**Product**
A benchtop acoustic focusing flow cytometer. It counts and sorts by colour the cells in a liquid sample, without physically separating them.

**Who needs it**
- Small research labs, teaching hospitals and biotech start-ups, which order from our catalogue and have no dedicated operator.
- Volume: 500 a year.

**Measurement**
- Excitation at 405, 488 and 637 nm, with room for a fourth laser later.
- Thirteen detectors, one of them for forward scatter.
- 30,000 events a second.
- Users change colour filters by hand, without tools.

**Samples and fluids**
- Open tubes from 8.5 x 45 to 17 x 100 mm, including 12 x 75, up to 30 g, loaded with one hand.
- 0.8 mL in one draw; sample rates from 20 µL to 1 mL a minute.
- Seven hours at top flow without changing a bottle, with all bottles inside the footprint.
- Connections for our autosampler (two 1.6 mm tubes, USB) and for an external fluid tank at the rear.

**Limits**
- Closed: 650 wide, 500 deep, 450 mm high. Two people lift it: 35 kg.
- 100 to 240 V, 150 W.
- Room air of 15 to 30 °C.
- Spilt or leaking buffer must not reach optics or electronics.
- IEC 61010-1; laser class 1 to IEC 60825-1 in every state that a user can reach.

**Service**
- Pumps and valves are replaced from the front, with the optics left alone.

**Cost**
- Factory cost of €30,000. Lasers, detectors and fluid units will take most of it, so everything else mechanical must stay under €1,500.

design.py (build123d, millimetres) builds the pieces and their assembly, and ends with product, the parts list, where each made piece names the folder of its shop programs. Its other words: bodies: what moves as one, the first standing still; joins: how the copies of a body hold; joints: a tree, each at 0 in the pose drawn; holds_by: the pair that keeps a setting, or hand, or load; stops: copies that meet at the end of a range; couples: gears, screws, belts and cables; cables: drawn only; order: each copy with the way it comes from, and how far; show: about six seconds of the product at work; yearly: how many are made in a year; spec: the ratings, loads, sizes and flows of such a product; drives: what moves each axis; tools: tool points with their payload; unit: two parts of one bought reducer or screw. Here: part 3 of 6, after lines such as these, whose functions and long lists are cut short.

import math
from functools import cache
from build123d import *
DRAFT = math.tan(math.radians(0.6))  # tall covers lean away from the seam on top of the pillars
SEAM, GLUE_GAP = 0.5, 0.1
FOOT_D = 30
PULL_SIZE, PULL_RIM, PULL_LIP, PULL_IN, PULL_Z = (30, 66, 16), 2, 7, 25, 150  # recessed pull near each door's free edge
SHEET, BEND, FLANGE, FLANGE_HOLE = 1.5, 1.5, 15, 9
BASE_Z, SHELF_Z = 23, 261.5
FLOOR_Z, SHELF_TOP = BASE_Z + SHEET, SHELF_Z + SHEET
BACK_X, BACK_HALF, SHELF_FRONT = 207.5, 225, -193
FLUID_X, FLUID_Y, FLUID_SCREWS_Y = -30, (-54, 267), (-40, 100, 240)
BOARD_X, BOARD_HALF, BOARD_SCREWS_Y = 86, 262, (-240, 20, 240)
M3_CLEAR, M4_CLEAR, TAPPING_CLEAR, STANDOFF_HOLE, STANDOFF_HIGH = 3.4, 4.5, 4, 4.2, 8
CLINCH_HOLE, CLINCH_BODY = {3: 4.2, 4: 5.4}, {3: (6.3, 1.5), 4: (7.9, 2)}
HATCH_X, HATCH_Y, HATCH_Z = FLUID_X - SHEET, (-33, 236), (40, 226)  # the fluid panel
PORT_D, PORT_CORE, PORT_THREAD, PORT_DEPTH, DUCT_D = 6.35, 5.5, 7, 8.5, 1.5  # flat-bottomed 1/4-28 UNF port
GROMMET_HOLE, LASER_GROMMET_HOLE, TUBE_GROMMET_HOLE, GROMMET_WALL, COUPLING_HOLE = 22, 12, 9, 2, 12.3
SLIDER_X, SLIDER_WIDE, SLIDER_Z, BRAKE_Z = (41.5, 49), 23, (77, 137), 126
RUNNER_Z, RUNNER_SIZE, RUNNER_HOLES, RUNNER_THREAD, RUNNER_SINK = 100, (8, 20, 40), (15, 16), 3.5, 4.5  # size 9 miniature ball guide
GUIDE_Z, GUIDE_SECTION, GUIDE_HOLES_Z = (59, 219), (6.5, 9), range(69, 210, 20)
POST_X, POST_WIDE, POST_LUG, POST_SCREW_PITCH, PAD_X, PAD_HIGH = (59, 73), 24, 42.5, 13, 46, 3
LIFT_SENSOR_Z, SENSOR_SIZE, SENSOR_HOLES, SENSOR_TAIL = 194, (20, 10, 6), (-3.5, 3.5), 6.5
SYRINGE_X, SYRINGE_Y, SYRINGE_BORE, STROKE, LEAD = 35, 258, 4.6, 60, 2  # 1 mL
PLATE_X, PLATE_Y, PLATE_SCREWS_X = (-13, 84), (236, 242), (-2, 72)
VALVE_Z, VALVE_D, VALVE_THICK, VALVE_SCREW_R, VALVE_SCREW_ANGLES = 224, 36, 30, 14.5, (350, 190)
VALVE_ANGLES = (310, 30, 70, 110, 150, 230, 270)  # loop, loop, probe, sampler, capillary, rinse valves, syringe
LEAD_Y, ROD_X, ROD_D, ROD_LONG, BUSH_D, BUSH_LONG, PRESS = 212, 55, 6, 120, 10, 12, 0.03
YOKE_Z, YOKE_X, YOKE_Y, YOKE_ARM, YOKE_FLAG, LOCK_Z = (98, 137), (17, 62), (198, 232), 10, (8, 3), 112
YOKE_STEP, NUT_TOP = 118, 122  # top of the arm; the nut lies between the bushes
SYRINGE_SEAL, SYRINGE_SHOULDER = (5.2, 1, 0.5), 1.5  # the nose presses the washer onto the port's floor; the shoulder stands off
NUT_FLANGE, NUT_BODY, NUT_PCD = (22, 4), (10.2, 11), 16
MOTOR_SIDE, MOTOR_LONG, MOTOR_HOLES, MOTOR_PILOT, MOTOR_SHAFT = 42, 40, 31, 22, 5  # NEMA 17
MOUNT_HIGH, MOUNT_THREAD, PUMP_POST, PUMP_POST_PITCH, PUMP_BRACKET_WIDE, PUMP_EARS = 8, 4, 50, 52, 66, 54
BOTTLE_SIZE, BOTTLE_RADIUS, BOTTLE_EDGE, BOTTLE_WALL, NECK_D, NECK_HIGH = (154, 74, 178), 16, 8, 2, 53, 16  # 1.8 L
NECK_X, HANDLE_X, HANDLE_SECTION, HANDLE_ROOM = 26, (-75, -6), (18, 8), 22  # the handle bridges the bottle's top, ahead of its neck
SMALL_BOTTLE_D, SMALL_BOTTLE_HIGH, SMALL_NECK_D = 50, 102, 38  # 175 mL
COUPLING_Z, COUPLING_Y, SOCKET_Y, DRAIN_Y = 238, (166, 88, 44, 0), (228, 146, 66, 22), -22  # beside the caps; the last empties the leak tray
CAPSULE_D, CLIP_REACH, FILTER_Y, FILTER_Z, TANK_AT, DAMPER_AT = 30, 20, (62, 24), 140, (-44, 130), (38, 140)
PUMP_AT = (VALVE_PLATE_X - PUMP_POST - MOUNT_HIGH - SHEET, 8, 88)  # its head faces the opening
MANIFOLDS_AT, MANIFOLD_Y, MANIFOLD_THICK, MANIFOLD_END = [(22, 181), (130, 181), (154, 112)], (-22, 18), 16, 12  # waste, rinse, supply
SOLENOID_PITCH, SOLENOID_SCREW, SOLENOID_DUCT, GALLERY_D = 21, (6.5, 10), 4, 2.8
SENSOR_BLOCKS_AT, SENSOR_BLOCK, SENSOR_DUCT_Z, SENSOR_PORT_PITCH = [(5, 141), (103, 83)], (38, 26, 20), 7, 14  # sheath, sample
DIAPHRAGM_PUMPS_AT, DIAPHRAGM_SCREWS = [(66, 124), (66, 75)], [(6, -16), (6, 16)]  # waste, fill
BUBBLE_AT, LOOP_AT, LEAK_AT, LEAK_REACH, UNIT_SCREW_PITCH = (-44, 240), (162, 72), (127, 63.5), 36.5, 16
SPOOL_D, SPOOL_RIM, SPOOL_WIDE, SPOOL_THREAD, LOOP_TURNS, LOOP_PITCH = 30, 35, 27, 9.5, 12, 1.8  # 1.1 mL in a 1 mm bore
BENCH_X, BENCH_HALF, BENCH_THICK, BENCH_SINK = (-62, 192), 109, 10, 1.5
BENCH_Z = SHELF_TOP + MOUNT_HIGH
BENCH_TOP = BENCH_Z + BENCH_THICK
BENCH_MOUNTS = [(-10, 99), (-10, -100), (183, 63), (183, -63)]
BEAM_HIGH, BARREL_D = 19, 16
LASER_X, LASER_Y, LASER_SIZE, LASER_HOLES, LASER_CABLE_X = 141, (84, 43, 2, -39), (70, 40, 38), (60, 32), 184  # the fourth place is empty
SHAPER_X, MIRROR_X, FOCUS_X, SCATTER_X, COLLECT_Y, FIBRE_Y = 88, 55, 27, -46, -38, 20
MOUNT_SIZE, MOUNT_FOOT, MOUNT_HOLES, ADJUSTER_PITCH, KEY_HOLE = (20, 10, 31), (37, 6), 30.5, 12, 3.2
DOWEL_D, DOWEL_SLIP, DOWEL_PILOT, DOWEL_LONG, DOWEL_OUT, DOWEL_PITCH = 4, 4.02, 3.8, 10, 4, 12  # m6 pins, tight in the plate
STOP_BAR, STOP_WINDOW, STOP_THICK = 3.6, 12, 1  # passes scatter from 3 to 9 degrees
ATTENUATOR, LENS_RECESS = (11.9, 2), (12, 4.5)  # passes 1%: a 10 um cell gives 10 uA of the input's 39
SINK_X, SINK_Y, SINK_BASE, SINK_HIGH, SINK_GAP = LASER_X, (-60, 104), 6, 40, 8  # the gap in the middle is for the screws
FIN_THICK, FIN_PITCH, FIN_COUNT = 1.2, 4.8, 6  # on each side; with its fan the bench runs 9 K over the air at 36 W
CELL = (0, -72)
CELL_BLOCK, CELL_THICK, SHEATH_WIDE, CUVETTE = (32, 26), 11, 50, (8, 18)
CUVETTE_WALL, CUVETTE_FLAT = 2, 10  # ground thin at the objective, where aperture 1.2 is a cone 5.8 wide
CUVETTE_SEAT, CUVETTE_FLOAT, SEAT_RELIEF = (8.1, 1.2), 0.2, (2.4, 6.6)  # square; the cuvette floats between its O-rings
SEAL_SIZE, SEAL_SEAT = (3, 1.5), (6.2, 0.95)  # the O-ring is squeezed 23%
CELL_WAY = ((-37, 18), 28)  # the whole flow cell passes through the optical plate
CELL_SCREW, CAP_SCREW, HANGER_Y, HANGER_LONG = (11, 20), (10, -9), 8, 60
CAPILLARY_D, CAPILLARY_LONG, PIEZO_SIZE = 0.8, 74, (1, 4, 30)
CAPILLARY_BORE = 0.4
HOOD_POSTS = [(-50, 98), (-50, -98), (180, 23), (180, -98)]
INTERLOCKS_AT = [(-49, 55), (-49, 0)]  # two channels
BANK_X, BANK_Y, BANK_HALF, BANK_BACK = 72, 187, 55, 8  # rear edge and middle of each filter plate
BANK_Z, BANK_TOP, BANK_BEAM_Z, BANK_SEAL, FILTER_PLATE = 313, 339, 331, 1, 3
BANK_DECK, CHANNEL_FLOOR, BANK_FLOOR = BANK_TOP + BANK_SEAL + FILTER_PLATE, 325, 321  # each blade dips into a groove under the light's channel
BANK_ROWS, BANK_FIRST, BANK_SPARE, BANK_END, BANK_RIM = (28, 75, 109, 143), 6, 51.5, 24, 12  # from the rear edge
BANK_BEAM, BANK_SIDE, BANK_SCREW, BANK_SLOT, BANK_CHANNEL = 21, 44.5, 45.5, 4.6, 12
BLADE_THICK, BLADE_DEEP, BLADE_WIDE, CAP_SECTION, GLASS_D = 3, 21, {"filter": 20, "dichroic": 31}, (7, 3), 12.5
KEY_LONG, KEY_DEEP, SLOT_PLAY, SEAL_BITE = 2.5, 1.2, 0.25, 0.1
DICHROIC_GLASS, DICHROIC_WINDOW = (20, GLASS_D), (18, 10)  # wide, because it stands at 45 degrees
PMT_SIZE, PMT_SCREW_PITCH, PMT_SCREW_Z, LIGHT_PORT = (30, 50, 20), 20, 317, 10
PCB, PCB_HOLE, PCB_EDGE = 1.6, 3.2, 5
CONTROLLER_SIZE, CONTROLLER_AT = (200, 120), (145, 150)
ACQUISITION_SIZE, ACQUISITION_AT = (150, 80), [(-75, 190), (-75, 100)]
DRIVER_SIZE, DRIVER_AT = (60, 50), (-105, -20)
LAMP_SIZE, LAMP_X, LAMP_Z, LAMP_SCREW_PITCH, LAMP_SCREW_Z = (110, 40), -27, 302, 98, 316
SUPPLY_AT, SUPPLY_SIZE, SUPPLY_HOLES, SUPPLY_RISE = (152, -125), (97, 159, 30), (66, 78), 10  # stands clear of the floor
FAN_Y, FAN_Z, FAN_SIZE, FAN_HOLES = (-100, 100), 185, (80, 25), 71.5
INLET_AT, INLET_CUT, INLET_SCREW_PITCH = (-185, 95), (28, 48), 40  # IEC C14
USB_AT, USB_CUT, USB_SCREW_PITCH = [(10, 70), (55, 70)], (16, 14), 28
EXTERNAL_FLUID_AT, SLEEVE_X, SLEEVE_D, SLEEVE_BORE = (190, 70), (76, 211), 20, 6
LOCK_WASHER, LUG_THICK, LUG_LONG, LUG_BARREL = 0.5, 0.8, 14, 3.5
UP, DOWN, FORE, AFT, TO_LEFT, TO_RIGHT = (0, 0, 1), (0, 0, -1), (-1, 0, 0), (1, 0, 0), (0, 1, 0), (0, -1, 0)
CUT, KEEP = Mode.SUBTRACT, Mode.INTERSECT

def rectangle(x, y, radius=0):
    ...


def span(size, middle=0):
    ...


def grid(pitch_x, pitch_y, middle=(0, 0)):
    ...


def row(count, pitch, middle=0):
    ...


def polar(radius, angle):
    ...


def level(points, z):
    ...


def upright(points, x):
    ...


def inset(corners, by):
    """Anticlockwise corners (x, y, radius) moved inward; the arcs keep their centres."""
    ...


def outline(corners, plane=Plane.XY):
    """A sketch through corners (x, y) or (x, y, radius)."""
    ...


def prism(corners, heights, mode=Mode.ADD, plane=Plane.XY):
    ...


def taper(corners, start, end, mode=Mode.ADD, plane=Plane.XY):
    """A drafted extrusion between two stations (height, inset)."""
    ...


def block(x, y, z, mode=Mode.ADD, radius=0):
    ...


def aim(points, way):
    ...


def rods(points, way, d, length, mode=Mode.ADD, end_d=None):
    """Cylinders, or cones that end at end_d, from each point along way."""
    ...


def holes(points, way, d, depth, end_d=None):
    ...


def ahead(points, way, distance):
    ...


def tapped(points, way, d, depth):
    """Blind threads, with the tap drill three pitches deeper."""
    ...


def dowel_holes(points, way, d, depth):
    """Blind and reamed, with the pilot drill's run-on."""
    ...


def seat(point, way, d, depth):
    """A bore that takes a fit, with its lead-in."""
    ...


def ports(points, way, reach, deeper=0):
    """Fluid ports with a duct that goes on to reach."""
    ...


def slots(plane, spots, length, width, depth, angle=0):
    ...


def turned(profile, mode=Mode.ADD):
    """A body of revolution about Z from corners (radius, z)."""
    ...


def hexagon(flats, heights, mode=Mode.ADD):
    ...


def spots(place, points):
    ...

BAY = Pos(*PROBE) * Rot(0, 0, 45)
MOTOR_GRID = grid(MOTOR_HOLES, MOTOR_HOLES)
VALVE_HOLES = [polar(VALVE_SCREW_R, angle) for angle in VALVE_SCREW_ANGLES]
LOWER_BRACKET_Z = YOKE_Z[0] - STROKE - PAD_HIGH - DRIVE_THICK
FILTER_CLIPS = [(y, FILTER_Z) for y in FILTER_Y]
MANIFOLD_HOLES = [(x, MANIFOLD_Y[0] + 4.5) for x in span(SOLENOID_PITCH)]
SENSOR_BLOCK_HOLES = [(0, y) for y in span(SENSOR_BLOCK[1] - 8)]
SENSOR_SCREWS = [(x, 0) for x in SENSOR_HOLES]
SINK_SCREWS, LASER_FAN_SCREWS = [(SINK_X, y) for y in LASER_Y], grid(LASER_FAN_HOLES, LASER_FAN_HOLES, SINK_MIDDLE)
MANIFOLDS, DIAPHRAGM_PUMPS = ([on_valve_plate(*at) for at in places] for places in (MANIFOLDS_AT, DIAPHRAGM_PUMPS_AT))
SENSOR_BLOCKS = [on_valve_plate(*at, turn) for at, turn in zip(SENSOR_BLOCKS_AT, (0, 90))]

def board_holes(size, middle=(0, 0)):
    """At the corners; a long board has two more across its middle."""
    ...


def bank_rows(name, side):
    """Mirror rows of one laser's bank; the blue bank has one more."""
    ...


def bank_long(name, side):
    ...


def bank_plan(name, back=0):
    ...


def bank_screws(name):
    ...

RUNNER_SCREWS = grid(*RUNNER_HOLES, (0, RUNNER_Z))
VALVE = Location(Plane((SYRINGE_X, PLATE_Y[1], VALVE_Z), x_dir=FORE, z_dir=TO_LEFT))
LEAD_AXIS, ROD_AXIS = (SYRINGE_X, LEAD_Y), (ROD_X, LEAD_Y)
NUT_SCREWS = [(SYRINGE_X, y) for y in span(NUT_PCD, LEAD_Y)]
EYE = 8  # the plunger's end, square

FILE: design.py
def make_plunger_yoke():
    left, right = span(YOKE_ARM, SYRINGE_X)
    tip, (wide, out) = SYRINGE_Y - EYE / 2, YOKE_FLAG
    flag = [(YOKE_X[1], YOKE_Y[1] + out), (YOKE_X[1] - wide, YOKE_Y[1] + out), (YOKE_X[1] - wide - out, YOKE_Y[1], 4.2)]  # faces the home sensor
    with BuildPart() as yoke:
        prism([(YOKE_X[0], YOKE_Y[0], 4), (YOKE_X[1], YOKE_Y[0], 4), *flag, (right, YOKE_Y[1], 4.2),
               (right, tip), (left, tip), (left, YOKE_Y[1], 4.2), (YOKE_X[0], YOKE_Y[1])], YOKE_Z)
        block(YOKE_X, (YOKE_Y[1] - 2, tip), (YOKE_STEP, YOKE_Z[1]), CUT)
        holes(level([LEAD_AXIS], YOKE_Z[1]), DOWN, NUT_FLANGE[0] + 0.5, YOKE_Z[1] - NUT_TOP + NUT_FLANGE[1])
        holes(level([LEAD_AXIS], YOKE_Z[0]), UP, NUT_BODY[0] + 0.1, NUT_TOP - YOKE_Z[0])
        for z, way in zip(YOKE_Z, (UP, DOWN)):  # 10 H7, for a bush to ISO 2795 at each end
            seat((*ROD_AXIS, z), way, BUSH_D, YOKE_Z[1] - YOKE_Z[0])
        holes(level(NUT_SCREWS, YOKE_Z[0]), UP, M3_CLEAR, NUT_TOP - YOKE_Z[0])
        tapped([(SYRINGE_X, tip, LOCK_Z)], TO_RIGHT, 3, 8)
    return yoke.part


def gallery_ends(seats):
    return [(x, -SOLENOID_DUCT, MANIFOLD_THICK / 2) for x in span((seats - 1) * SOLENOID_PITCH + 2 * MANIFOLD_END)]


def seat_ports(seats):
    return [(x, MANIFOLD_Y[1], MANIFOLD_THICK / 2) for x in row(seats, SOLENOID_PITCH)]


def manifold_block(seats):
    """Each valve joins its own port, on top, to the gallery that they share. Z stands off the valve plate."""
    places, (start, end) = row(seats, SOLENOID_PITCH), gallery_ends(seats)
    block((start[0], end[0]), MANIFOLD_Y, (0, MANIFOLD_THICK), radius=2)
    ports(seat_ports(seats), TO_RIGHT, MANIFOLD_Y[1] - SOLENOID_DUCT + 1)
    ports([end], FORE, PORT_DEPTH)
    holes([end], FORE, GALLERY_D, end[0] - places[0] + DUCT_D)
    for side in (-1, 1):
        holes([(x, side * SOLENOID_DUCT, MANIFOLD_THICK) for x in places], DOWN, DUCT_D, MANIFOLD_THICK / 2 + 1)
        tapped([(x + side * SOLENOID_SCREW[0], side * SOLENOID_SCREW[1], MANIFOLD_THICK) for x in places], DOWN, 3, 8)
    holes(level(MANIFOLD_HOLES, 0), UP, M3_CLEAR, MANIFOLD_THICK)


def make_valve_manifold():
    """Three seats, and a port at each end of the gallery."""
    with BuildPart() as manifold:
        manifold_block(3)
        ports(gallery_ends(3)[:1], AFT, PORT_DEPTH)
        holes(gallery_ends(3)[:1], AFT, GALLERY_D, MANIFOLD_END)
    return manifold.part


def make_supply_manifold():
    with BuildPart() as manifold:
        manifold_block(2)
    return manifold.part


SENSOR_BLOCK_ENDS = [(x, 0, SENSOR_DUCT_Z) for x in span(SENSOR_BLOCK[0])]
SENSOR_BLOCK_PORTS = [(x, 0, SENSOR_BLOCK[2]) for x in span(SENSOR_PORT_PITCH)]  # relief valve, pressure sensor


def make_sensor_manifold():
    """Sits in a pump's pressure line."""
    long, wide, high = SENSOR_BLOCK
    with BuildPart() as manifold:
        block(span(long), span(wide), (0, high), radius=2)
        for end, way in zip(SENSOR_BLOCK_ENDS, (AFT, FORE)):
            ports([end], way, long / 2)
        ports(SENSOR_BLOCK_PORTS, DOWN, high - SENSOR_DUCT_Z + 1)
        holes(level(SENSOR_BLOCK_HOLES, 0), UP, M3_CLEAR, high)
    return manifold.part


def make_loop_spool():
    with BuildPart() as spool:
        turned([(0, 0), (SPOOL_D / 2, 0), (SPOOL_D / 2, SPOOL_WIDE - 2),
                (SPOOL_RIM / 2, SPOOL_WIDE - 2), (SPOOL_RIM / 2, SPOOL_WIDE), (0, SPOOL_WIDE)])
        tapped([(0, 0, 0)], UP, 3, SPOOL_THREAD)
    return spool.part


# ================================================================ optics
LASER_SCREWS = [grid(*LASER_HOLES, (LASER_X, y)) for y in LASER_Y]
MOUNT_SCREWS = [(x, 0) for x in span(MOUNT_HOLES)]
SHAPERS = [Pos(SHAPER_X, y, BENCH_TOP) * Rot(0, 0, 90) for y in LASER_Y]
*MIRRORS, FOLD = (Pos(MIRROR_X, y, BENCH_TOP) * Rot(0, 0, 45) for y in (*LASER_Y, CELL[1]))
FOCUS, SCATTER = (Pos(x, CELL[1], BENCH_TOP) * Rot(0, 0, turn) for x, turn in ((FOCUS_X, 90), (SCATTER_X, -90)))
COLLECTOR, FIBRE_HEAD = (Pos(CELL[0], y, BENCH_TOP) * Rot(0, 0, 180) for y in (COLLECT_Y, FIBRE_Y))
FITTED = 3  # lasers
PLAIN_MOUNTS, ADJUSTABLE = [*SHAPERS[:FITTED], FOLD, FOCUS, SCATTER, COLLECTOR], [*MIRRORS[:FITTED], FIBRE_HEAD]
MOUNTS = PLAIN_MOUNTS + ADJUSTABLE
MOUNT_DOWELS, ADJUSTERS = ([(x, 0) for x in span(pitch)] for pitch in (DOWEL_PITCH, ADJUSTER_PITCH))
CELL_SCREWS, CAP_SCREWS = ([(side * x, side * y) for side in (-1, 1)] for x, y in (CELL_SCREW, CAP_SCREW))
CELL_DOWELS = [(-x, y) for x, y in CELL_SCREWS]
HANGERS = [(0, y) for y in span(2 * HANGER_Y)]
ON_CELL = Pos(*CELL, BENCH_TOP)
CAP_Z = CELL_THICK + CUVETTE[1] + 2 * (CUVETTE_FLOAT - CUVETTE_SEAT[1])  # over the bench
INTERLOCKS = [Pos(*at, BENCH_TOP) * Rot(0, 0, 90) for at in INTERLOCKS_AT]


def make_optical_plate():
    places = (*MOUNTS, SHAPERS[-1], MIRRORS[-1])
    threads = [*(p for laser in LASER_SCREWS for p in level(laser, BENCH_TOP)), *level(HOOD_POSTS + SINK_SCREWS, BENCH_TOP),
               *spots(ON_CELL, CELL_SCREWS), *(p for switch in INTERLOCKS for p in spots(switch, SENSOR_SCREWS))]
    with BuildPart() as plate:
        block(BENCH_X, span(2 * BENCH_HALF), (BENCH_Z, BENCH_TOP), radius=6)
        prism(rectangle(CELL_WAY[0], span(CELL_WAY[1]), 5.5), (-BENCH_THICK, 0), CUT, Plane(ON_CELL))
        holes(level([(LASER_CABLE_X, y) for y in LASER_Y], BENCH_Z), UP, 8, BENCH_THICK)
        holes(level(BENCH_MOUNTS, BENCH_Z), UP, M3_CLEAR, BENCH_THICK)
        holes(level(BENCH_MOUNTS, BENCH_TOP), DOWN, 6, BENCH_SINK)
        holes(threads + [p for mount in places for p in spots(mount, MOUNT_SCREWS)], DOWN, 3, BENCH_THICK)
        dowel_holes(spots(ON_CELL, CELL_DOWELS) + [p for mount in places for p in spots(mount, MOUNT_DOWELS)], DOWN, DOWEL_D, DOWEL_LONG - DOWEL_OUT)
    return plate.part


def sink_section():
    """Corners (x, z) of the extrusion, about the middle of its base's face."""
    roots = [SINK_GAP / 2 + k * FIN_PITCH for k in range(FIN_COUNT)]
    half = [corner for x in roots for corner in ((x, -SINK_BASE), (x, -SINK_HIGH), (x + FIN_THICK, -SINK_HIGH), (x + FIN_THICK, -SINK_BASE))]
    half[-1] = (half[-1][0], 0)
    return half + [(-x, z) for x, z in half[::-1]]


def make_heat_sink():
    """Screwed under the lasers, on thermal paste."""
    with BuildPart() as sink:
        prism(sink_section(), (-SINK_Y[1], -SINK_Y[0]), plane=Plane.XZ)
        holes([(0, y, 0) for y in LASER_Y], DOWN, M3_CLEAR, SINK_BASE)
    return sink.part


def make_beam_stop():
    """Its bar takes the direct beams; light that a cell scatters passes on both sides."""
    with BuildPart() as stop:
        with BuildSketch():
            Circle(BARREL_D / 2)
            Circle(STOP_WINDOW / 2, mode=CUT)
            Rectangle(STOP_BAR, STOP_WINDOW + 1)
        extrude(amount=STOP_THICK)
    return stop.part


def make_optic_mount():
    """Holds a 16 mm barrel at the beam's height; the beam runs along Y."""
    (wide, thick, high), (foot, sole) = MOUNT_SIZE, MOUNT_FOOT
    half = [(foot / 2, 0), (foot / 2, sole), (wide / 2, sole, 2.2), (wide / 2, high, 5)]
    with BuildPart() as mount:
        prism(half + [(-c[0], *c[1:]) for c in half[::-1]], span(thick), plane=Plane.XZ)
        seat((0, thick / 2, BEAM_HIGH), TO_RIGHT, BARREL_D, thick)
        holes(level(MOUNT_SCREWS, 0), UP, M3_CLEAR, sole)
        holes([(0, 0, high)], DOWN, 3, high - BEAM_HIGH)
        holes(level(MOUNT_DOWELS, 0), UP, DOWEL_SLIP, DOWEL_OUT + 2)
    return mount.part


def cuvette_seat(z, way):
    """Square, so that it turns the cuvette's faces to the beam and the lens; the corners are relieved."""
    (side, deep), (relief, pitch) = CUVETTE_SEAT, SEAT_RELIEF
    block(span(side), span(side), sorted((z, z + way[2] * deep)), CUT)
    holes(level(grid(pitch, pitch), z), way, relief, deep)
    holes([(0, 0, z)], way, SEAL_SEAT[0], deep + SEAL_SEAT[1])


def make_sheath_manifold():
    with BuildPart() as manifold:
        block(span(CELL_BLOCK[0]), span(SHEATH_WIDE), (0, CELL_THICK), radius=2)
        cuvette_seat(CELL_THICK, DOWN)
        holes([(0, 0, CELL_THICK)], DOWN, 2.5, CELL_THICK / 2 + 1.5)
        holes([(0, 0, 0)], UP, CAPILLARY_D + 0.1, CELL_THICK)
        ports([(-CELL_BLOCK[0] / 2, 0, CELL_THICK / 2)], AFT, CELL_BLOCK[0] / 2)
        holes(level(CELL_SCREWS, 0), UP, M3_CLEAR, CELL_THICK)
        holes(level(CELL_DOWELS, 0), UP, DOWEL_SLIP, CELL_THICK)
        holes(level(CAP_SCREWS + HANGERS, 0), UP, 3, CELL_THICK)
    return manifold.part


def make_waste_cap():
    with BuildPart() as cap:
        block(span(CELL_BLOCK[0]), span(CELL_BLOCK[1]), (0, CELL_THICK), radius=2)
        cuvette_seat(0, UP)
        holes([(0, 0, 0)], UP, 2.5, CELL_THICK / 2 + 1.5)
        ports([(-CELL_BLOCK[0] / 2, 0, CELL_THICK / 2)], AFT, CELL_BLOCK[0] / 2)
        holes(level(CAP_SCREWS, 0), UP, M3_CLEAR, CELL_THICK)
    return cap.part


def make_sample_manifold():
    """The sample comes in at one end; the other drains when the capillary is flushed."""
    with BuildPart() as manifold:
        block(span(CELL_BLOCK[0]), span(CELL_BLOCK[1]), (0, CELL_THICK), radius=2)
        for side in (-1, 1):
            ports([(side * CELL_BLOCK[0] / 2, 0, CELL_THICK / 2)], (-side, 0, 0), CELL_BLOCK[0] / 2)
        holes([(0, 0, CELL_THICK)], DOWN, CAPILLARY_D + 0.1, CELL_THICK / 2)
        holes(level(HANGERS, 0), UP, M3_CLEAR, CELL_THICK)
    return manifold.part


def make_capillary():
    with BuildPart() as capillary:
        rods([(0, 0, 0)], UP, CAPILLARY_D, CAPILLARY_LONG)
        holes([(0, 0, 0)], UP, CAPILLARY_BORE, CAPILLARY_LONG)
    return capillary.part


def bank_slots(name, side):
    """(kind, label, x, y, angle) of each holder along one laser's path, from the fibre on."""
    rows = bank_rows(name, side)
    shift = BLADE_THICK / 2 / math.sqrt(2)  # a dichroic's coated face lies on the axes' crossing, and looks at fibre and detector
    square = [("filter", label, -a, side * BANK_BEAM, 90)
              for label, a in (("first", BANK_FIRST), ("spare", BANK_SPARE), ("end", rows[-1] + BANK_END))]
    return square + [slot for k, a in enumerate(rows)
                     for slot in (("dichroic", k, -a - shift, side * (BANK_BEAM - shift), side * 45 - 90), ("filter", k, -a, side * BANK_SIDE, 0))]


def bank_ports(name, side):
    """A frame on the block's wall at each detector's place; Z looks out, Y up."""
    outward = [Plane((-a, side * BANK_HALF, BANK_BEAM_Z), x_dir=(-side, 0, 0), z_dir=(0, side, 0)) for a in bank_rows(name, side)]
    return [Location(plane) for plane in (*outward, Plane((-bank_long(name, side), side * BANK_BEAM, BANK_BEAM_Z), x_dir=TO_RIGHT, z_dir=FORE))]


PMT_SCREWS = [(x, PMT_SCREW_Z - BANK_BEAM_Z) for x in span(PMT_SCREW_PITCH)]


def detector_block(name):
    with BuildPart() as piece:
        prism(bank_plan(name, BANK_BACK), (BANK_Z, BANK_TOP))
        with BuildSketch(Plane.XY.offset(CHANNEL_FLOOR)):
            for side in (-1, 1):
                add(outline(rectangle((BANK_RIM - bank_long(name, side), -BANK_FIRST), span(BANK_CHANNEL, side * BANK_BEAM))))
                for a in bank_rows(name, side):
                    add(outline(rectangle(span(BANK_CHANNEL, -a), sorted((side * BANK_BEAM, side * BANK_SIDE)))))
        extrude(amount=BANK_TOP - CHANNEL_FLOOR, mode=CUT)
        with BuildSketch(Plane.XY.offset(BANK_FLOOR)):
            for kind, _, x, y, angle in bank_slots(name, -1) + bank_slots(name, 1):
                with Locations((x, y)):
                    SlotOverall(BLADE_WIDE[kind] + 2.5, BANK_SLOT, rotation=angle)
        extrude(amount=BANK_TOP - BANK_FLOOR, mode=CUT)
        for side in (-1, 1):
            holes([(BANK_BACK, side * BANK_BEAM, BANK_BEAM_Z)], FORE, LIGHT_PORT, BANK_BACK + BANK_FIRST)
            for port in bank_ports(name, side):
                holes([port.position], -Plane(port).z_dir, LIGHT_PORT, BANK_RIM)
                tapped(spots(port, PMT_SCREWS), -Plane(port).z_dir, 3, 7)
        holes(level(bank_screws(name), BANK_Z), UP, M3_CLEAR, BANK_TOP - BANK_Z)
    return piece.part


def make_left_detector_block():
    return detector_block("left")


def make_right_detector_block():
    return detector_block("right")


def blade_plan(kind, play=0):
    """A rebate down one edge keys the holder, so that it goes in one way only. The cap laps the slot by 1.75 along its sides and 2.75 at its ends."""
    x, y = BLADE_WIDE[kind] / 2 + play, BLADE_THICK / 2 + play
    return [(-x, KEY_DEEP - y), (KEY_LONG - x, KEY_DEEP - y), (KEY_LONG - x, -y), (x, -y), (x, y), (-x, y)]


def slotted_sheet(name, z, thick, play):
    with BuildPart() as sheet:
        with BuildSketch(Plane.XY.offset(z)):
            add(outline(bank_plan(name)))
            for kind, _, x, y, angle in bank_slots(name, -1) + bank_slots(name, 1):
                add(Pos(x, y) * Rot(0, 0, angle) * outline(blade_plan(kind, play)), mode=CUT)
        extrude(amount=thick)
        holes(level(bank_screws(name), z), UP, M3_CLEAR, thick)
    return sheet.part


def filter_plate(name):
    return slotted_sheet(name, BANK_TOP + BANK_SEAL, FILTER_PLATE, SLOT_PLAY)


def light_seal(name):
    """Black rubber between block and filter plate, which hugs each blade."""
    return slotted_sheet(name, BANK_TOP, BANK_SEAL, -SEAL_BITE)


def make_left_light_seal():
    return light_seal("left")


def make_right_light_seal():
    return light_seal("right")


def make_left_filter_plate():
    return filter_plate("left")


def make_right_filter_plate():
    return filter_plate("right")


GLASS_AT = (0, BLADE_THICK / 2, BANK_BEAM_Z - BANK_DECK)
GLASS_THICK = 1


def holder(kind):
    """Moulded in black, so that it carries no light down; only its cap is painted white."""
    long = BLADE_WIDE[kind] + 6
    with BuildPart() as piece:
        taper(rectangle(span(long + 1), (0, CAP_SECTION[1])), (0, 0), (CAP_SECTION[0] / 2, CAP_SECTION[0] / 2 * DRAFT), plane=Plane.XZ)
        mirror(about=Plane.XZ)
        block(span(long), span(CAP_SECTION[0]), (0, CAP_SECTION[1]), KEEP, 2.5)
        prism(blade_plan(kind), (-BLADE_DEEP, 1))
        if kind == "filter":
            holes([GLASS_AT], TO_RIGHT, GLASS_D + GLUE_GAP, GLASS_THICK)
            holes([GLASS_AT], TO_RIGHT, LIGHT_PORT, BLADE_THICK)
        else:
            face = Plane(GLASS_AT, x_dir=AFT, z_dir=TO_RIGHT)
            prism(inset(rectangle(*map(span, DICHROIC_GLASS)), -GLUE_GAP / 2), (0, GLASS_THICK), CUT, face)
            prism(rectangle(*map(span, DICHROIC_WINDOW), 1), (0, BLADE_THICK), CUT, face)
    return piece.part


def make_filter_holder():
    return holder("filter")


def make_dichroic_holder():
    return holder("dichroic")


def make_dichroic_glass():
    with BuildPart() as glass:
        block(span(DICHROIC_GLASS[0]), (GLASS_AT[1] - GLASS_THICK, GLASS_AT[1]), span(DICHROIC_GLASS[1], GLASS_AT[2]))
    return glass.part


# ================================================================ circuit boards, bare; each lies about its middle
def board(size, screws=None):
    with BuildPart() as piece:
        block(span(size[0]), span(size[1]), (0, PCB))
        holes(level(screws or board_holes(size), 0), UP, PCB_HOLE, PCB)
    return piece.part


LAMP_HOLES = [(x, LAMP_SCREW_Z - LAMP_Z) for x in span(LAMP_SCREW_PITCH)]


def plug_row(names, pitch, y):
    return {name: (x, y) for name, x in zip(names, row(len(names), pitch))}


SOLENOID_NAMES = ("reservoir drain", "capillary drain", "cell drain", "rinse valve", "wash valve", "shutdown valve", "external valve", "sheath valve")
LEVEL_NAMES = ("waste level", "sheath level", "wash level", "shutdown level")
LASER_NAMES, FAN_NAMES = ("red laser", "blue laser", "violet laser"), ("right fan", "left fan", "laser fan")
PUMP_NAMES, PRESSURE_NAMES, INTERLOCK_NAMES = ("waste pump", "fill pump"), ("sheath pressure", "sample pressure"), ("interlock A", "interlock B")
MOTOR_NAMES = ("pump", "valve", "syringe")
CONTROLLER_PLUGS = {
    **plug_row((*SOLENOID_NAMES, "bubble", "reservoir", "leak", *LEVEL_NAMES[::-1], "lifter", "home"), 10, 51),
    **plug_row((*PUMP_NAMES, *PRESSURE_NAMES, *(f"{name} {lead}" for name in MOTOR_NAMES for lead in ("motor", "encoder"))), 17, 39),
    **plug_row((*FAN_NAMES, *LASER_NAMES, *INTERLOCK_NAMES, "lamps", "capillary"), 17, -39),
    **plug_row(("supply", "lower acquisition", "upper acquisition", "computer", "sampler"), 32, -51), "lid": (91, -39), "fourth laser": (-91, -39)}
ACQUISITION_PLUGS = {**plug_row(range(8), 15, 31), "link": (46, -32)}
DRIVER_PLUGS, LAMP_PLUG = {"link": (-4, 18), "piezo": (4, -18)}, (-30, 8)


def make_controller_board():
    return board(CONTROLLER_SIZE)


def make_acquisition_board():
    return board(ACQUISITION_SIZE)


def make_capillary_driver():
    return board(DRIVER_SIZE)


def make_lamp_board():
    return board(LAMP_SIZE, LAMP_HOLES)


# ================================================================ standard parts; a screw's origin is under its head
ORIGIN = [(0, 0, 0)]


def shank(d, length):
    return [(0, -length), (d * 0.38, -length), (d / 2, d * 0.12 - length), (d / 2, 0)]


@cache
def make_button_screw(d, length):
    """ISO 7380."""
    head, high = 1.9 * d, 0.55 * d
    with BuildPart() as screw:
        turned([*shank(d, length), (head / 2, 0), (head / 2, high * 0.15), (head * 0.42, high * 0.62), (head * 0.22, high), (0, high)])
        hexagon(0.63 * d, (high * 0.35, high), CUT)
    return screw.part


@cache
def make_cap_screw(length):
    """ISO 4762, M3."""
    with BuildPart() as screw:
        turned([*shank(3, length), (2.75, 0), (2.75, 2.7), (2.5, 3), (0, 3)])
        hexagon(2.5, (1.35, 3), CUT)
    return screw.part


@cache
def make_tapping_screw(d, length):
    head, high = 1.89 * d, 0.83 * d
    with BuildPart() as screw:
        turned([(0, -length), (0.1 * d, -length), (d / 2, 0.8 * d - length), (d / 2, 0),
                (head / 2, 0), (head / 2, 0.58 * high), (0.34 * head, high), (0, high)])
        for x, y in ((d, 0.7), (0.7, d)):
            block(span(x), span(y), (0.46 * high, high), CUT)
    return screw.part


def make_set_screw():
    with BuildPart() as screw:
        turned([*shank(3, 4), (0, 0)])
        hexagon(1.5, (-1.5, 0), CUT)
    return screw.part


def make_thumb_screw():
    with BuildPart() as screw:
        turned([*shank(3, 14), (3, 0), (3, 4), (6, 4), (6, 7), (0, 7)])
    return screw.part


@cache
def make_nut(d, flats, high):
    with BuildPart() as nut:
        hexagon(flats, (0, high))
        holes(ORIGIN, UP, d, high)
    return nut.part


@cache
def make_sleeve(outside, bore, low, high):
    """Pins, rods, bushes, washers, magnets, glasses and bearing rings."""
    with BuildPart() as sleeve:
        rods([(0, 0, low)], UP, outside, high - low)
        if bore:
            holes([(0, 0, low)], UP, bore, high - low)
    return sleeve.part


def make_clinch_nut(d):
    shank_r, (body, high) = CLINCH_HOLE[d] / 2, CLINCH_BODY[d]
    with BuildPart() as nut:
        turned([(d / 2, -0.9), (shank_r, -0.9), (shank_r, 0), (body / 2, 0), (body / 2, high), (d / 2, high)])
    return nut.part


def make_lock_nut():
    """ISO 10511, M4."""
    with BuildPart() as nut:
        hexagon(7, (0, 3.2))
        rods([(0, 0, 3.2)], UP, 6.6, 1.8, end_d=5.6)
        holes(ORIGIN, UP, 4, 5)
    return nut.part


SPACER_STUD, SPACER_THREAD = 6, 8


@cache
def make_spacer(length):
    with BuildPart() as spacer:
        hexagon(5.5, (0, length))
        rods(ORIGIN, DOWN, 3, SPACER_STUD)
        holes([(0, 0, length)], DOWN, 3, SPACER_THREAD)
    return spacer.part


def make_rubber_mount():
    with BuildPart() as mount:
        rods(ORIGIN, UP, 10, MOUNT_HIGH)
        rods(ORIGIN, DOWN, 3, MOUNT_THREAD)
        holes([(0, 0, MOUNT_HIGH)], DOWN, 3, MOUNT_THREAD)
    return mount.part


def make_foot():
    with BuildPart() as foot:
        turned([(0, 0), (FOOT_D / 2 - 1.5, 0, 2), (FOOT_D / 2, BASE_Z), (2, BASE_Z), (2, BASE_Z + 4), (0, BASE_Z + 4)])
    return foot.part


def make_pad():
    with BuildPart() as pad:
        rods(ORIGIN, DOWN, 6, PAD_HIGH, end_d=5)
    return pad.part


def make_grommet(hole, wall=SHEET):
    bore, groove, lip = hole / 2 - GROMMET_WALL, hole / 2, min(hole * 0.56, (hole + GROMMET_WALL) / 2)
    with BuildPart() as grommet:
        turned([(bore, -2), (lip, -2, 0.4), (lip, 0), (groove, 0), (groove, wall), (lip, wall), (lip, wall + 2, 0.4), (bore, wall + 2)])
    return grommet.part


def make_o_ring():
    with BuildPart() as ring:
        Torus(sum(SEAL_SIZE) / 2, SEAL_SIZE[1] / 2)
    return ring.part


def make_door_pull():
    """A pocket for the fingertips, with a lip on the side of the door's free edge."""
    wide, high, deep = PULL_SIZE
    with BuildPart() as pull:
        block(span(wide), span(high), (-deep, 0), radius=4)
        block(span(wide + 2 * PULL_RIM), span(high + 2 * PULL_RIM), (0, 1), radius=4 + PULL_RIM)
        block(span(wide - 3), span(high - 3), (1.5 - deep, -1), CUT, 2.5)
        block((1.5 - wide / 2, wide / 2 - 1.5 - PULL_LIP), span(high - 3), (-1, 1), CUT, 2.5)
    return pull.part


def make_blanking_plug():
    with BuildPart() as plug:
        turned([(0, -4), (LIGHT_PORT / 2 - 0.3, -4), (LIGHT_PORT / 2 + 0.2, -3), (LIGHT_PORT / 2 + 0.2, 0), (6.5, 0), (6.5, 1.5), (0, 1.5)])
    return plug.part


# ================================================================ bought units, outside only
FITTING_HIGH, SHAFT_OUT, ENCODER_LONG, HEAD_BORE = 10, 20, 12, (14, 23)
COUPLING_OUT, COUPLING_IN, SOCKET_OUT, SOCKET_IN = 26, 16, 18, 12
FILTER_LONG, TANK_LONG, DAMPER_LONG = 64, 100, 20
BARB, BARB_BORE, BARB_HIGH, CARTRIDGE = (2, 8), 1.2, 14, (12, 22)  # barbs take hose of 3.2 x 1.6
SOLENOID_LONG, DIAPHRAGM_SIZE, BUBBLE_SIZE, CAP_TOP, CAP_PORT = 38, (48, 24, 34), (24, 14, 12), 12, 12
INLET_DEEP, USB_DEEP, COLLIMATOR_OUT = 32, 22, 14
DIAPHRAGM_BARBS = [(x, DIAPHRAGM_SIZE[1] / 2, 22) for x in (-18, -6)]  # inlet, outlet
PUMP_BARBS = [(x, 16, 22) for x in span(14)]  # inlet, outlet
TANK_INLETS, TANK_OUTLETS = [(0, 9), (0, -9)], [polar(9, angle) for angle in (0, 120, 240)]  # fill, relief; pump, rinse, drain
VENT_LUER, VENT_D, FILTER_VENT, CAP_SPIGOT = (4, 6), 13, (9, 0), (4, 8)


def make_tube_fitting():
    with BuildPart() as fitting:
        turned([*port_nose(1.6), (4, 1.5), (4, FITTING_HIGH, 0.8), (0.8, FITTING_HIGH)])
    return fitting.part


def port_nose(bore):
    """Corners of a 1/4-28 nose that seals on its port's floor."""
    return [(bore / 2, -PORT_DEPTH), (2, -PORT_DEPTH), (2, -6), (PORT_D / 2, -6), (PORT_D / 2, 1.5)]


def barbed(root):
    return [(BARB[0] / 2, root), (BARB[0] / 2, root + BARB[1]), (BARB_BORE / 2, root + BARB[1])]


def make_barb_fitting():
    with BuildPart() as fitting:
        hexagon(8, (1.5, BARB_HIGH - BARB[1]))
        holes(ORIGIN, UP, BARB_BORE, BARB_HIGH)
        turned([*port_nose(BARB_BORE), *barbed(BARB_HIGH - BARB[1])])
    return fitting.part


def make_relief_valve():
    d, high = CARTRIDGE
    with BuildPart() as valve:
        turned([*port_nose(BARB_BORE), (d / 2, 1.5), (d / 2, high, 2), *barbed(high)])
    return valve.part


def make_pressure_sensor():
    d, high = CARTRIDGE
    with BuildPart() as sensor:
        turned([*port_nose(BARB_BORE), (d / 2, 1.5), (d / 2, high, 2), (0, high), (0, 0), (BARB_BORE / 2, 0)])
    return sensor.part


def make_sampler_port():
    """Plugged until an autosampler is connected."""
    with BuildPart() as port:
        hexagon(10, (-5, 0))
        rods([(0, 0, -5)], DOWN, 8, 6, end_d=7)
        rods(ORIGIN, UP, 6, 9)
        holes([(0, 0, -4)], UP, 1.6, 13)
    return port.part


def make_stepper():
    with BuildPart() as motor:
        block(span(MOTOR_SIDE), span(MOTOR_SIDE), (-MOTOR_LONG, 0), radius=5)
        rods(ORIGIN, UP, MOTOR_PILOT, 2)
        rods([(0, 0, -MOTOR_LONG)], DOWN, 30, ENCODER_LONG)
        block((MOTOR_SIDE / 2, MOTOR_SIDE / 2 + 5), span(14), (-MOTOR_LONG, 10 - MOTOR_LONG))  # winding plug
        block((14, 20), span(10), (-MOTOR_LONG - 10, -MOTOR_LONG - 2))  # encoder plug
        holes([(0, 0, 2)], DOWN, MOTOR_SHAFT + 0.06, 32)
        holes(level(MOTOR_GRID, 0), DOWN, 3, 6)
    return motor.part


def flat_shaft(start, end, mode):
    with BuildPart() as shaft:
        rods([(0, 0, start)], UP, MOTOR_SHAFT, end - start)
        block((2, 3), span(MOTOR_SHAFT), (start, end), CUT)
    add(shaft.part, mode=mode)


def make_stepper_shaft():
    with BuildPart() as shaft:
        rods([(0, 0, -29.9)], UP, MOTOR_SHAFT, 32.3)
        flat_shaft(2.4, SHAFT_OUT, Mode.ADD)
    return shaft.part


def make_lead_screw():
    """Tr8x2, with the rotor's shaft at one end and a journal for the 625 bearing at the other."""
    shoulder = YOKE_Z[1] - LOWER_BRACKET_Z
    with BuildPart() as screw:
        turned([(0, -29), (2.5, -29), (2.5, 2.5), (4, 2.5), (4, shoulder), (2.5, shoulder),
                (2.5, shoulder + 5.5), (2, shoulder + 6), (0, shoulder + 6)])
    return screw.part


def make_lead_nut():
    with BuildPart() as nut:
        rods(ORIGIN, DOWN, *NUT_FLANGE)
        rods([(0, 0, -NUT_FLANGE[1])], DOWN, *NUT_BODY)
        holes(ORIGIN, DOWN, 8.1, NUT_FLANGE[1] + NUT_BODY[1])
        holes([(0, y, 0) for y in span(NUT_PCD)], DOWN, 3, NUT_FLANGE[1])
    return nut.part


VALVE_PORTS = [(*polar(VALVE_D / 2, angle), SYRINGE_Y - PLATE_Y[1]) for angle in VALVE_ANGLES]


def make_valve_body():
    with BuildPart() as valve:
        rods(ORIGIN, UP, VALVE_D, VALVE_THICK)
        holes(ORIGIN, UP, *HEAD_BORE)
        holes(level(VALVE_HOLES, 0), UP, M3_CLEAR, VALVE_THICK)
        for x, y, z in VALVE_PORTS:
            ports([(x, y, z)], Vector(-x, -y).normalized(), VALVE_D / 2 - 6)
    return valve.part


def make_head_rotor():
    """Slides onto the motor's shaft, whose flat drives it."""
    with BuildPart() as rotor:
        rods([(0, 0, 1)], UP, HEAD_BORE[0] - 0.06, HEAD_BORE[1] - 1.1)
        flat_shaft(1, SHAFT_OUT, CUT)
    return rotor.part


def make_pump_head():
    with BuildPart() as head:
        rods(ORIGIN, UP, VALVE_D, VALVE_THICK)
        block(span(PUMP_EARS + 9), span(10), (0, 4), radius=4)
        rods(PUMP_BARBS, TO_LEFT, *BARB)
        holes(ORIGIN, UP, *HEAD_BORE)
        holes(ORIGIN, UP, MOTOR_PILOT + 0.2, 1)
        holes([(x, 0, 0) for x in span(PUMP_EARS)], UP, M3_CLEAR, 4)
    return head.part


def make_syringe_barrel():
    """Z runs down from the valve."""
    tip = SYRINGE_SEAL[2] - PORT_DEPTH
    with BuildPart() as barrel:
        turned([(0.5, tip), (2.5, tip), (2.5, -6), (PORT_D / 2, -6), (PORT_D / 2, SYRINGE_SHOULDER), (5.5, SYRINGE_SHOULDER), (5.5, 9), (4.5, 9),
                (4.5, 73), (5.5, 73), (5.5, 79), (SYRINGE_BORE / 2, 79), (SYRINGE_BORE / 2, 6), (0.5, 6)])
    return barrel.part


def make_syringe_plunger():
    eye = VALVE_Z - VALVE_D / 2 - LOCK_Z
    with BuildPart() as plunger:
        rods([(0, 0, 6.5)], UP, SYRINGE_BORE - 0.02, 7)
        rods([(0, 0, 13)], UP, 3, eye - 13)
        block(span(EYE), span(EYE), span(EYE, eye))
        holes([(0, -EYE / 2, eye)], TO_LEFT, 3.2, EYE)
    return plunger.part


def make_solenoid_valve():
    x, y = SOLENOID_SCREW
    with BuildPart() as valve:
        block(span(19.5), span(26), (0, 6), radius=1.5)
        block(span(19), span(13), (6, SOLENOID_LONG), radius=2)
        holes([(x, y, 0), (-x, -y, 0)], UP, 3.2, 6)
        holes([(0, duct, 0) for duct in span(2 * SOLENOID_DUCT)], UP, DUCT_D, 4)
        holes([(0, -SOLENOID_DUCT, 3)], TO_LEFT, DUCT_D - 0.3, 2 * SOLENOID_DUCT)
    return valve.part


def make_diaphragm_pump():
    long, high, deep = DIAPHRAGM_SIZE
    with BuildPart() as pump:
        block((-long / 2, long / 4), span(high), (0, deep), radius=3)
        block((0, long / 4), span(high + 16), (0, 3), radius=3)
        rods([(long / 4, 0, deep / 2)], AFT, high - 2, long / 4)
        rods(DIAPHRAGM_BARBS, TO_LEFT, *BARB)
        holes(level(DIAPHRAGM_SCREWS, 0), UP, 3.2, 3)
    return pump.part


def make_bubble_sensor():
    with BuildPart() as sensor:
        block(span(BUBBLE_SIZE[0]), span(BUBBLE_SIZE[1]), (0, BUBBLE_SIZE[2]), radius=1.5)
        block(span(1.8), span(BUBBLE_SIZE[1]), (6, BUBBLE_SIZE[2]), CUT)
        holes([(x, 0, 0) for x in span(UNIT_SCREW_PITCH)], UP, 3, 6)
    return sensor.part

def make_clip():
    with BuildPart() as clip:
        rods([(0, -6, CLIP_REACH)], TO_LEFT, CAPSULE_D + 4, 12)
        block(span(10), span(12), (0, CLIP_REACH - 10))
        holes([(0, -6, CLIP_REACH)], TO_LEFT, CAPSULE_D - 0.06, 12)
        block(span(22), span(12), (CLIP_REACH, 2 * CLIP_REACH), CUT)
        holes(ORIGIN, UP, 3, 4.8)
    return clip.part


def shell(length, room):
    """An upright capsule round a room of that diameter and height."""
    rods([(0, 0, -length / 2)], UP, CAPSULE_D, length)
    fillet(edges().filter_by(GeomType.CIRCLE), 4)
    holes([(0, 0, -room[1] / 2)], UP, *room)


def spigots(points, z, way):
    rods(level(points, z), way, *BARB)
    holes(ahead(level(points, z), way, BARB[1]), -Vector(way), BARB_BORE, BARB[1] + 8)


def vent_socket(at, z):
    rods(level([at], z - 2), UP, VENT_LUER[0] + 3, VENT_LUER[1] + 2)
    holes(level([at], z - 3), UP, VENT_LUER[0], VENT_LUER[1] + 3)


def make_capsule(length, room, vented=False):
    """Filter or damper, with a barb at each end. A filter's vent lets air out ahead of its wet membrane."""
    with BuildPart() as capsule:
        shell(length, room)
        for z, way in zip(span(length), (DOWN, UP)):
            spigots([(0, 0)], z, way)
        if vented:
            vent_socket(FILTER_VENT, length / 2)
    return capsule.part


def make_reservoir():
    with BuildPart() as tank:
        shell(TANK_LONG, (CAPSULE_D - 5, TANK_LONG - 5))
        spigots(TANK_INLETS, TANK_LONG / 2, UP)
        spigots(TANK_OUTLETS, -TANK_LONG / 2, DOWN)
        vent_socket((0, 0), TANK_LONG / 2)
    return tank.part


def make_vent_filter():
    luer, long = VENT_LUER
    with BuildPart() as vent:
        turned([(1, -long), (luer / 2 + PRESS / 2, -long), (luer / 2 + PRESS / 2, 0), (VENT_D / 2, 0), (VENT_D / 2, 5, 1.5), (3, 5), (3, 10), (1, 10)])
    return vent.part


def make_coupling(latched):
    """Panel body, with a bottle's insert latched in, or empty and shut by its valve."""
    mouth = [(4.5, 19), (BARB[0] / 2, 19), (BARB[0] / 2, COUPLING_OUT), (0, COUPLING_OUT)] if latched else [(4.5, 6), (0, 6)]
    with BuildPart() as coupling:
        hexagon(16, (0, 4))
        turned([(0, -COUPLING_IN), (BARB[0] / 2, -COUPLING_IN), (BARB[0] / 2, -9), (6, -9), (6, 0), (7, 4), (7, 14), (4.5, 14), *mouth])
        block(span(9), (6, 9), (8, 13))  # thumb latch
        holes([(0, 0, -COUPLING_IN)], UP, BARB_BORE, COUPLING_IN + COUPLING_OUT * latched)
    return coupling.part


def make_probe_socket():
    with BuildPart() as socket:
        turned([(0, -SOCKET_IN), (4, -SOCKET_IN), (4, 0), (6, 0), (6, 2), (4.5, 2), (4.5, SOCKET_OUT - 4), (2.5, SOCKET_OUT), (0, SOCKET_OUT)])
    return socket.part


def bottle_body(wall):
    long, wide, high = BOTTLE_SIZE
    with BuildPart() as body:
        prism(inset(rectangle(span(long), (0, high), BOTTLE_RADIUS), wall), span(wide - 2 * wall), plane=Plane.XZ)
        fillet(body.edges().group_by(Axis.Y)[0] + body.edges().group_by(Axis.Y)[-1], BOTTLE_EDGE - wall)
        rods([(NECK_X, 0, high - 5)], UP, NECK_D - 2.5 * wall, NECK_HIGH + 5)
    return body.part


def make_large_bottle():
    (wide, bar), top = HANDLE_SECTION, BOTTLE_SIZE[2]
    with BuildPart() as handle:
        grip = rectangle(HANDLE_X, (top - 3 * bar, top + HANDLE_ROOM + bar), bar + 6)
        prism(grip, span(wide), plane=Plane.XZ)
        prism(inset(grip, bar), span(wide), CUT, Plane.XZ)
        fillet(handle.edges().group_by(Axis.Y)[0] + handle.edges().group_by(Axis.Y)[-1], 3)
    with BuildPart() as bottle:
        add(bottle_body(0))
        add(handle.part)
        add(bottle_body(BOTTLE_WALL), mode=CUT)
    return bottle.part


def make_small_bottle():
    r, neck, top = SMALL_BOTTLE_D / 2, SMALL_NECK_D / 2, SMALL_BOTTLE_HIGH + NECK_HIGH
    with BuildPart() as bottle:
        turned([(0, 0), (r, 0, 4), (r, SMALL_BOTTLE_HIGH - 4, 4), (neck, SMALL_BOTTLE_HIGH), (neck, top), (neck - 2.5, top),
                (neck - 2.5, SMALL_BOTTLE_HIGH - 1), (r - 1, SMALL_BOTTLE_HIGH - 4.7), (r - 1, 1, 3), (0, 1)])
    return bottle.part


@cache
def make_bottle_cap(neck, dip, probe):
    """With its tube and its level probe, which reach so far down. Both lines leave sideways. The origin is on the neck's rim."""
    with BuildPart() as cap:
        turned([(0, 0), (neck / 2, 0), (neck / 2, -13), (neck / 2 + 2.5, -13), (neck / 2 + 2.5, 3, 1.5), (0, 3)])
        for y, reach in zip(span(CAP_PORT), (dip, probe)):
            rods([(0, y, 0)], DOWN, 6, reach)
            rods([(0, y, 3)], UP, 8, CAP_TOP - 3)
            rods([(0, y, CAP_TOP - 4)], FORE, *CAP_SPIGOT)
    return cap.part


def make_guide_rail():
    with BuildPart() as rail_bar:
        block((POST_X[0] - GUIDE_SECTION[0], POST_X[0]), span(GUIDE_SECTION[1]), GUIDE_Z)
        holes([(POST_X[0], 0, z) for z in GUIDE_HOLES_Z], FORE, 3, 5)
    return rail_bar.part


def make_guide_runner():
    with BuildPart() as runner:
        block((SLIDER_X[1], SLIDER_X[1] + RUNNER_SIZE[0]), span(RUNNER_SIZE[1]), span(RUNNER_SIZE[2], RUNNER_Z))
        block((POST_X[0] - GUIDE_SECTION[0] - 0.03, POST_X[0]), span(GUIDE_SECTION[1] + 0.06), GUIDE_Z, CUT)
        holes(upright(RUNNER_SCREWS, SLIDER_X[1]), AFT, 3, RUNNER_THREAD)
    return runner.part


PLUNGER_LONG = POST_X[0] - GUIDE_SECTION[0] - SLIDER_X[0]


def make_spring_plunger():
    with BuildPart() as plunger:
        turned([(0, -PLUNGER_LONG), (1.5, -PLUNGER_LONG), (1.5, 1.5 - PLUNGER_LONG), (3, 1.5 - PLUNGER_LONG), (3, 0), (0, 0)])
        hexagon(3, (-2, 0), CUT)
    return plunger.part


def make_sensor(reach=SENSOR_SIZE[0] - SENSOR_TAIL):
    with BuildPart() as sensor:
        block((-SENSOR_TAIL, reach), span(SENSOR_SIZE[1]), (0, SENSOR_SIZE[2]), radius=1)
        holes(level(SENSOR_SCREWS, 0), UP, 3.2, SENSOR_SIZE[2])
    return sensor.part


def make_laser():
    long, wide, high = LASER_SIZE
    with BuildPart() as laser:
        block(span(long), span(wide), (0, high), radius=1.5)
        for x, y in grid(long, wide):
            block(span(18, x), span(15, y), (6, high), CUT, 3)
        holes(level(grid(*LASER_HOLES), 0), UP, 3.2, 6)
        holes([(-long / 2, 0, BEAM_HIGH)], AFT, 3, 3)
        block((long / 2, long / 2 + 3), span(14), (18, 28))  # plug
    return laser.part


@cache
def make_barrel(back, front, nose=0):
    """A lens, mirror or detector in a 16 mm barrel, with glass set back in its ends."""
    recess = (LENS_RECESS[0], min(LENS_RECESS[1], (front - back) / 2 - 0.5))
    with BuildPart() as barrel:
        rods([(0, back, BEAM_HIGH)], TO_LEFT, BARREL_D - 0.03, front - back)
        holes([(0, back, BEAM_HIGH)], TO_LEFT, *recess)
        if nose:
            rods([(0, front, BEAM_HIGH)], TO_LEFT, 10, nose, end_d=7)
        else:
            holes([(0, front, BEAM_HIGH)], TO_RIGHT, *recess)
    return barrel.part


def make_adjustable_mount():
    """Has the plain mount's foot and bore, and two adjusters that are turned from above."""
    top = MOUNT_SIZE[2]
    with BuildPart() as mount:
        add(make_optic_mount())
        rods(level(ADJUSTERS, top - 2), UP, 5, 10)
        holes(level(ADJUSTERS, top + 8), DOWN, 2, 3)
    return mount.part


def make_cuvette():
    with BuildPart() as cuvette:
        block(span(CUVETTE[0]), span(CUVETTE[0]), (0, CUVETTE[1]))
        block(span(CUVETTE[0]), (CUVETTE_WALL, CUVETTE[0]), span(CUVETTE_FLAT, CUVETTE[1] / 2), CUT)
        block(span(0.2), span(0.2), (0, CUVETTE[1]), CUT)
    return cuvette.part


def make_piezo():
    """A slab with a groove that takes the capillary."""
    with BuildPart() as piezo:
        block((0.2, 0.2 + PIEZO_SIZE[1]), span(PIEZO_SIZE[0]), span(PIEZO_SIZE[2]))
        holes([(0, 0, -PIEZO_SIZE[2] / 2)], UP, CAPILLARY_D + 0.05, PIEZO_SIZE[2])
    return piezo.part


PMT_Y = (8 - PMT_SIZE[1], 8)


def make_photomultiplier():
    with BuildPart() as tube:
        block(span(PMT_SIZE[0]), PMT_Y, (0, PMT_SIZE[2]), radius=1.5)
        holes(ORIGIN, UP, 8, 2)
        holes(level(PMT_SCREWS, 0), UP, 3.2, PMT_SIZE[2])
    return tube.part


def make_collimator():
    with BuildPart() as collimator:
        turned([(0, -7), (LIGHT_PORT / 2 - GLUE_GAP, -7), (LIGHT_PORT / 2 - GLUE_GAP, 0), (6, 0),
                (6, 3), (4, 3), (4, COLLIMATOR_OUT - 4), (2, COLLIMATOR_OUT), (0, COLLIMATOR_OUT)])
    return collimator.part


def make_supply():
    deep, wide, high = SUPPLY_SIZE
    with BuildPart() as supply:
        block(span(deep), span(wide), (0, high))
        block((-deep / 2, deep / 2 - 2), (-wide / 2, 14 - wide / 2), (16, high), CUT)  # terminal strip
        slots(Plane.XY.offset(high - 1), [(0, y) for y in row(12, 10, 8)], deep - 20, 4, 1)
        holes(level(grid(*SUPPLY_HOLES), 0), UP, 3, 7)
    return supply.part


def make_fan_frame(side, pitch):
    thick = FAN_SIZE[1]
    with BuildPart() as frame:
        block(span(side), span(side), (0, thick), radius=4)
        holes(ORIGIN, UP, side - 3, thick)
        for x, y in ((side, 4), (4, side)):
            block(span(x), span(y), (0, 3))
        rods(ORIGIN, UP, 32, 3)
        rods(ORIGIN, UP, 26, 18)
        holes(level(grid(pitch, pitch), 0), UP, M4_CLEAR, thick)
    return frame.part


def make_fan_rotor(side):
    thick, blade = FAN_SIZE[1], side / 2 - 17
    with BuildPart() as rotor:
        for k in range(7):
            with Locations(Rot(0, 0, k * 360 / 7) * Pos(13.5 + blade / 2, 0, 14) * Rot(45, 0, 0)):
                Box(blade, 22, 1.2)
        rods([(0, 0, 4)], UP, 32, thick - 5)
        holes([(0, 0, 4)], UP, 26.1, 14.1)
    return rotor.part


def make_earth_lug():
    with BuildPart() as lug:
        rods(ORIGIN, UP, 8, LUG_THICK)
        block((0, LUG_LONG / 2), span(LUG_BARREL - 0.5), (0, LUG_THICK))
        rods([(LUG_LONG, 0, LUG_BARREL / 2 - 0.2)], FORE, LUG_BARREL, LUG_LONG / 2 + 1)
        holes(ORIGIN, UP, 4.3, LUG_THICK)
    return lug.part


def make_inlet():
    with BuildPart() as inlet:
        block(span(INLET_SCREW_PITCH + 9), span(INLET_CUT[1] + 4), (0, 2), radius=4)
        block(span(INLET_CUT[0] - 0.5), span(INLET_CUT[1] - 0.5), (-INLET_DEEP, 0), radius=1.5)
        prism([(-12, -21), (12, -21), (12, -9), (7, -4), (-7, -4), (-12, -9)], (-15, 2), CUT)
        for x, z in ((-7, -15), (0, -11), (7, -15)):
            block(span(2, x), span(4, z), (-15, -2))
        block(span(19), (8, 20), (2, 5), radius=1)  # rocker
        holes([(x, 0, 0) for x in span(INLET_SCREW_PITCH)], UP, 3.2, 2)
    return inlet.part


def make_usb_socket():
    with BuildPart() as socket:
        block(span(USB_SCREW_PITCH + 8), span(USB_CUT[1]), (0, 7), radius=3)
        block(span(USB_CUT[0] - 0.6), span(USB_CUT[1] - 0.6), (-SHEET, USB_DEEP), radius=1)
        block(span(12), span(9), (-SHEET, 9), CUT)
        holes([(x, 0, 0) for x in span(USB_SCREW_PITCH)], UP, 3, 6)
    return socket.part


# ================================================================ where the copies stand
def on_fluid_back(y, z):
    return Location(Plane((FLUID_X + SHEET, y, z), x_dir=TO_LEFT, z_dir=AFT))


def on_fluid_front(y, z, sheet_x=FLUID_X):
    return Location(Plane((sheet_x, y, z), x_dir=TO_RIGHT, z_dir=FORE))


def on_bulkhead(y, z):
    return Location(Plane((BOARD_X + STANDOFF_HIGH, y, z), x_dir=TO_LEFT, z_dir=AFT))


def inside_back(y, z):
    return Location(Plane((BACK_X, y, z), x_dir=TO_RIGHT, z_dir=FORE))


def outside_back(y, z):
    return Location(Plane((BACK_X + SHEET, y, z), x_dir=TO_LEFT, z_dir=AFT))


def standing(points, z):
    return aim(level(points, z), UP)


def hanging(points, z):
    return aim(level(points, z), DOWN)


def on(places, points, z):
    """Upright copies at the same points of each of the places."""
    return [place * Pos(*point, z) for place in places for point in points]


def within(place, locations):
    return [place * location for location in locations]


BUBBLE, PROBE_MANIFOLD = on_fluid_back(*BUBBLE_AT) * Rot(0, 0, -90), BAY * Pos(0, 0, SHELF_TOP)
SEATS = list(zip(MANIFOLDS, (3, 3, 2)))
SOLENOIDS = [manifold * Pos(x, 0, MANIFOLD_THICK) for manifold, seats in SEATS for x in row(seats, SOLENOID_PITCH)]
SEAT_PORTS = [port for manifold, seats in SEATS for port in within(manifold, aim(seat_ports(seats), TO_LEFT))]
GALLERY_PORTS = [[manifold * aim([end], (end[0], 0, 0))[0] for end in gallery_ends(seats)] for manifold, seats in SEATS]  # left end, right end
SENSOR_ENDS = [[manifold * aim([end], (end[0], 0, 0))[0] for end in SENSOR_BLOCK_ENDS] for manifold in SENSOR_BLOCKS]
RELIEF_VALVES, PRESSURE_SENSORS = ([manifold * Pos(port) for manifold in SENSOR_BLOCKS] for port in SENSOR_BLOCK_PORTS)
ROTARY_PORTS = [VALVE * aim([port], (*port[:2], 0))[0] for port in VALVE_PORTS]
CLIPS = [*(on_fluid_front(*at, HATCH_X) for at in FILTER_CLIPS), on_fluid_back(*TANK_AT), on_fluid_front(*DAMPER_AT, PUMP_AT[0])]
CAPSULES = [Pos(spots(clip, [(0, 0, CLIP_REACH)])[0]) for clip in CLIPS]
VENTS = [CAPSULES[2] * Pos(0, 0, TANK_LONG / 2 + VENT_LUER[1]), *on(CAPSULES[:2], [FILTER_VENT], FILTER_LONG / 2 + VENT_LUER[1])]
*COUPLINGS, DRAIN_COUPLING = (on_fluid_front(y, COUPLING_Z) * Rot(0, 0, 180) for y in (*COUPLING_Y, DRAIN_Y))  # latches down
SLEEVE = Location(Plane((0, *EXTERNAL_FLUID_AT), x_dir=TO_LEFT, z_dir=AFT))
SUPPLY_COUPLING = SLEEVE * Pos(0, 0, SLEEVE_X[1])
SOCKETS = [on_fluid_front(y, COUPLING_Z) for y in SOCKET_Y]
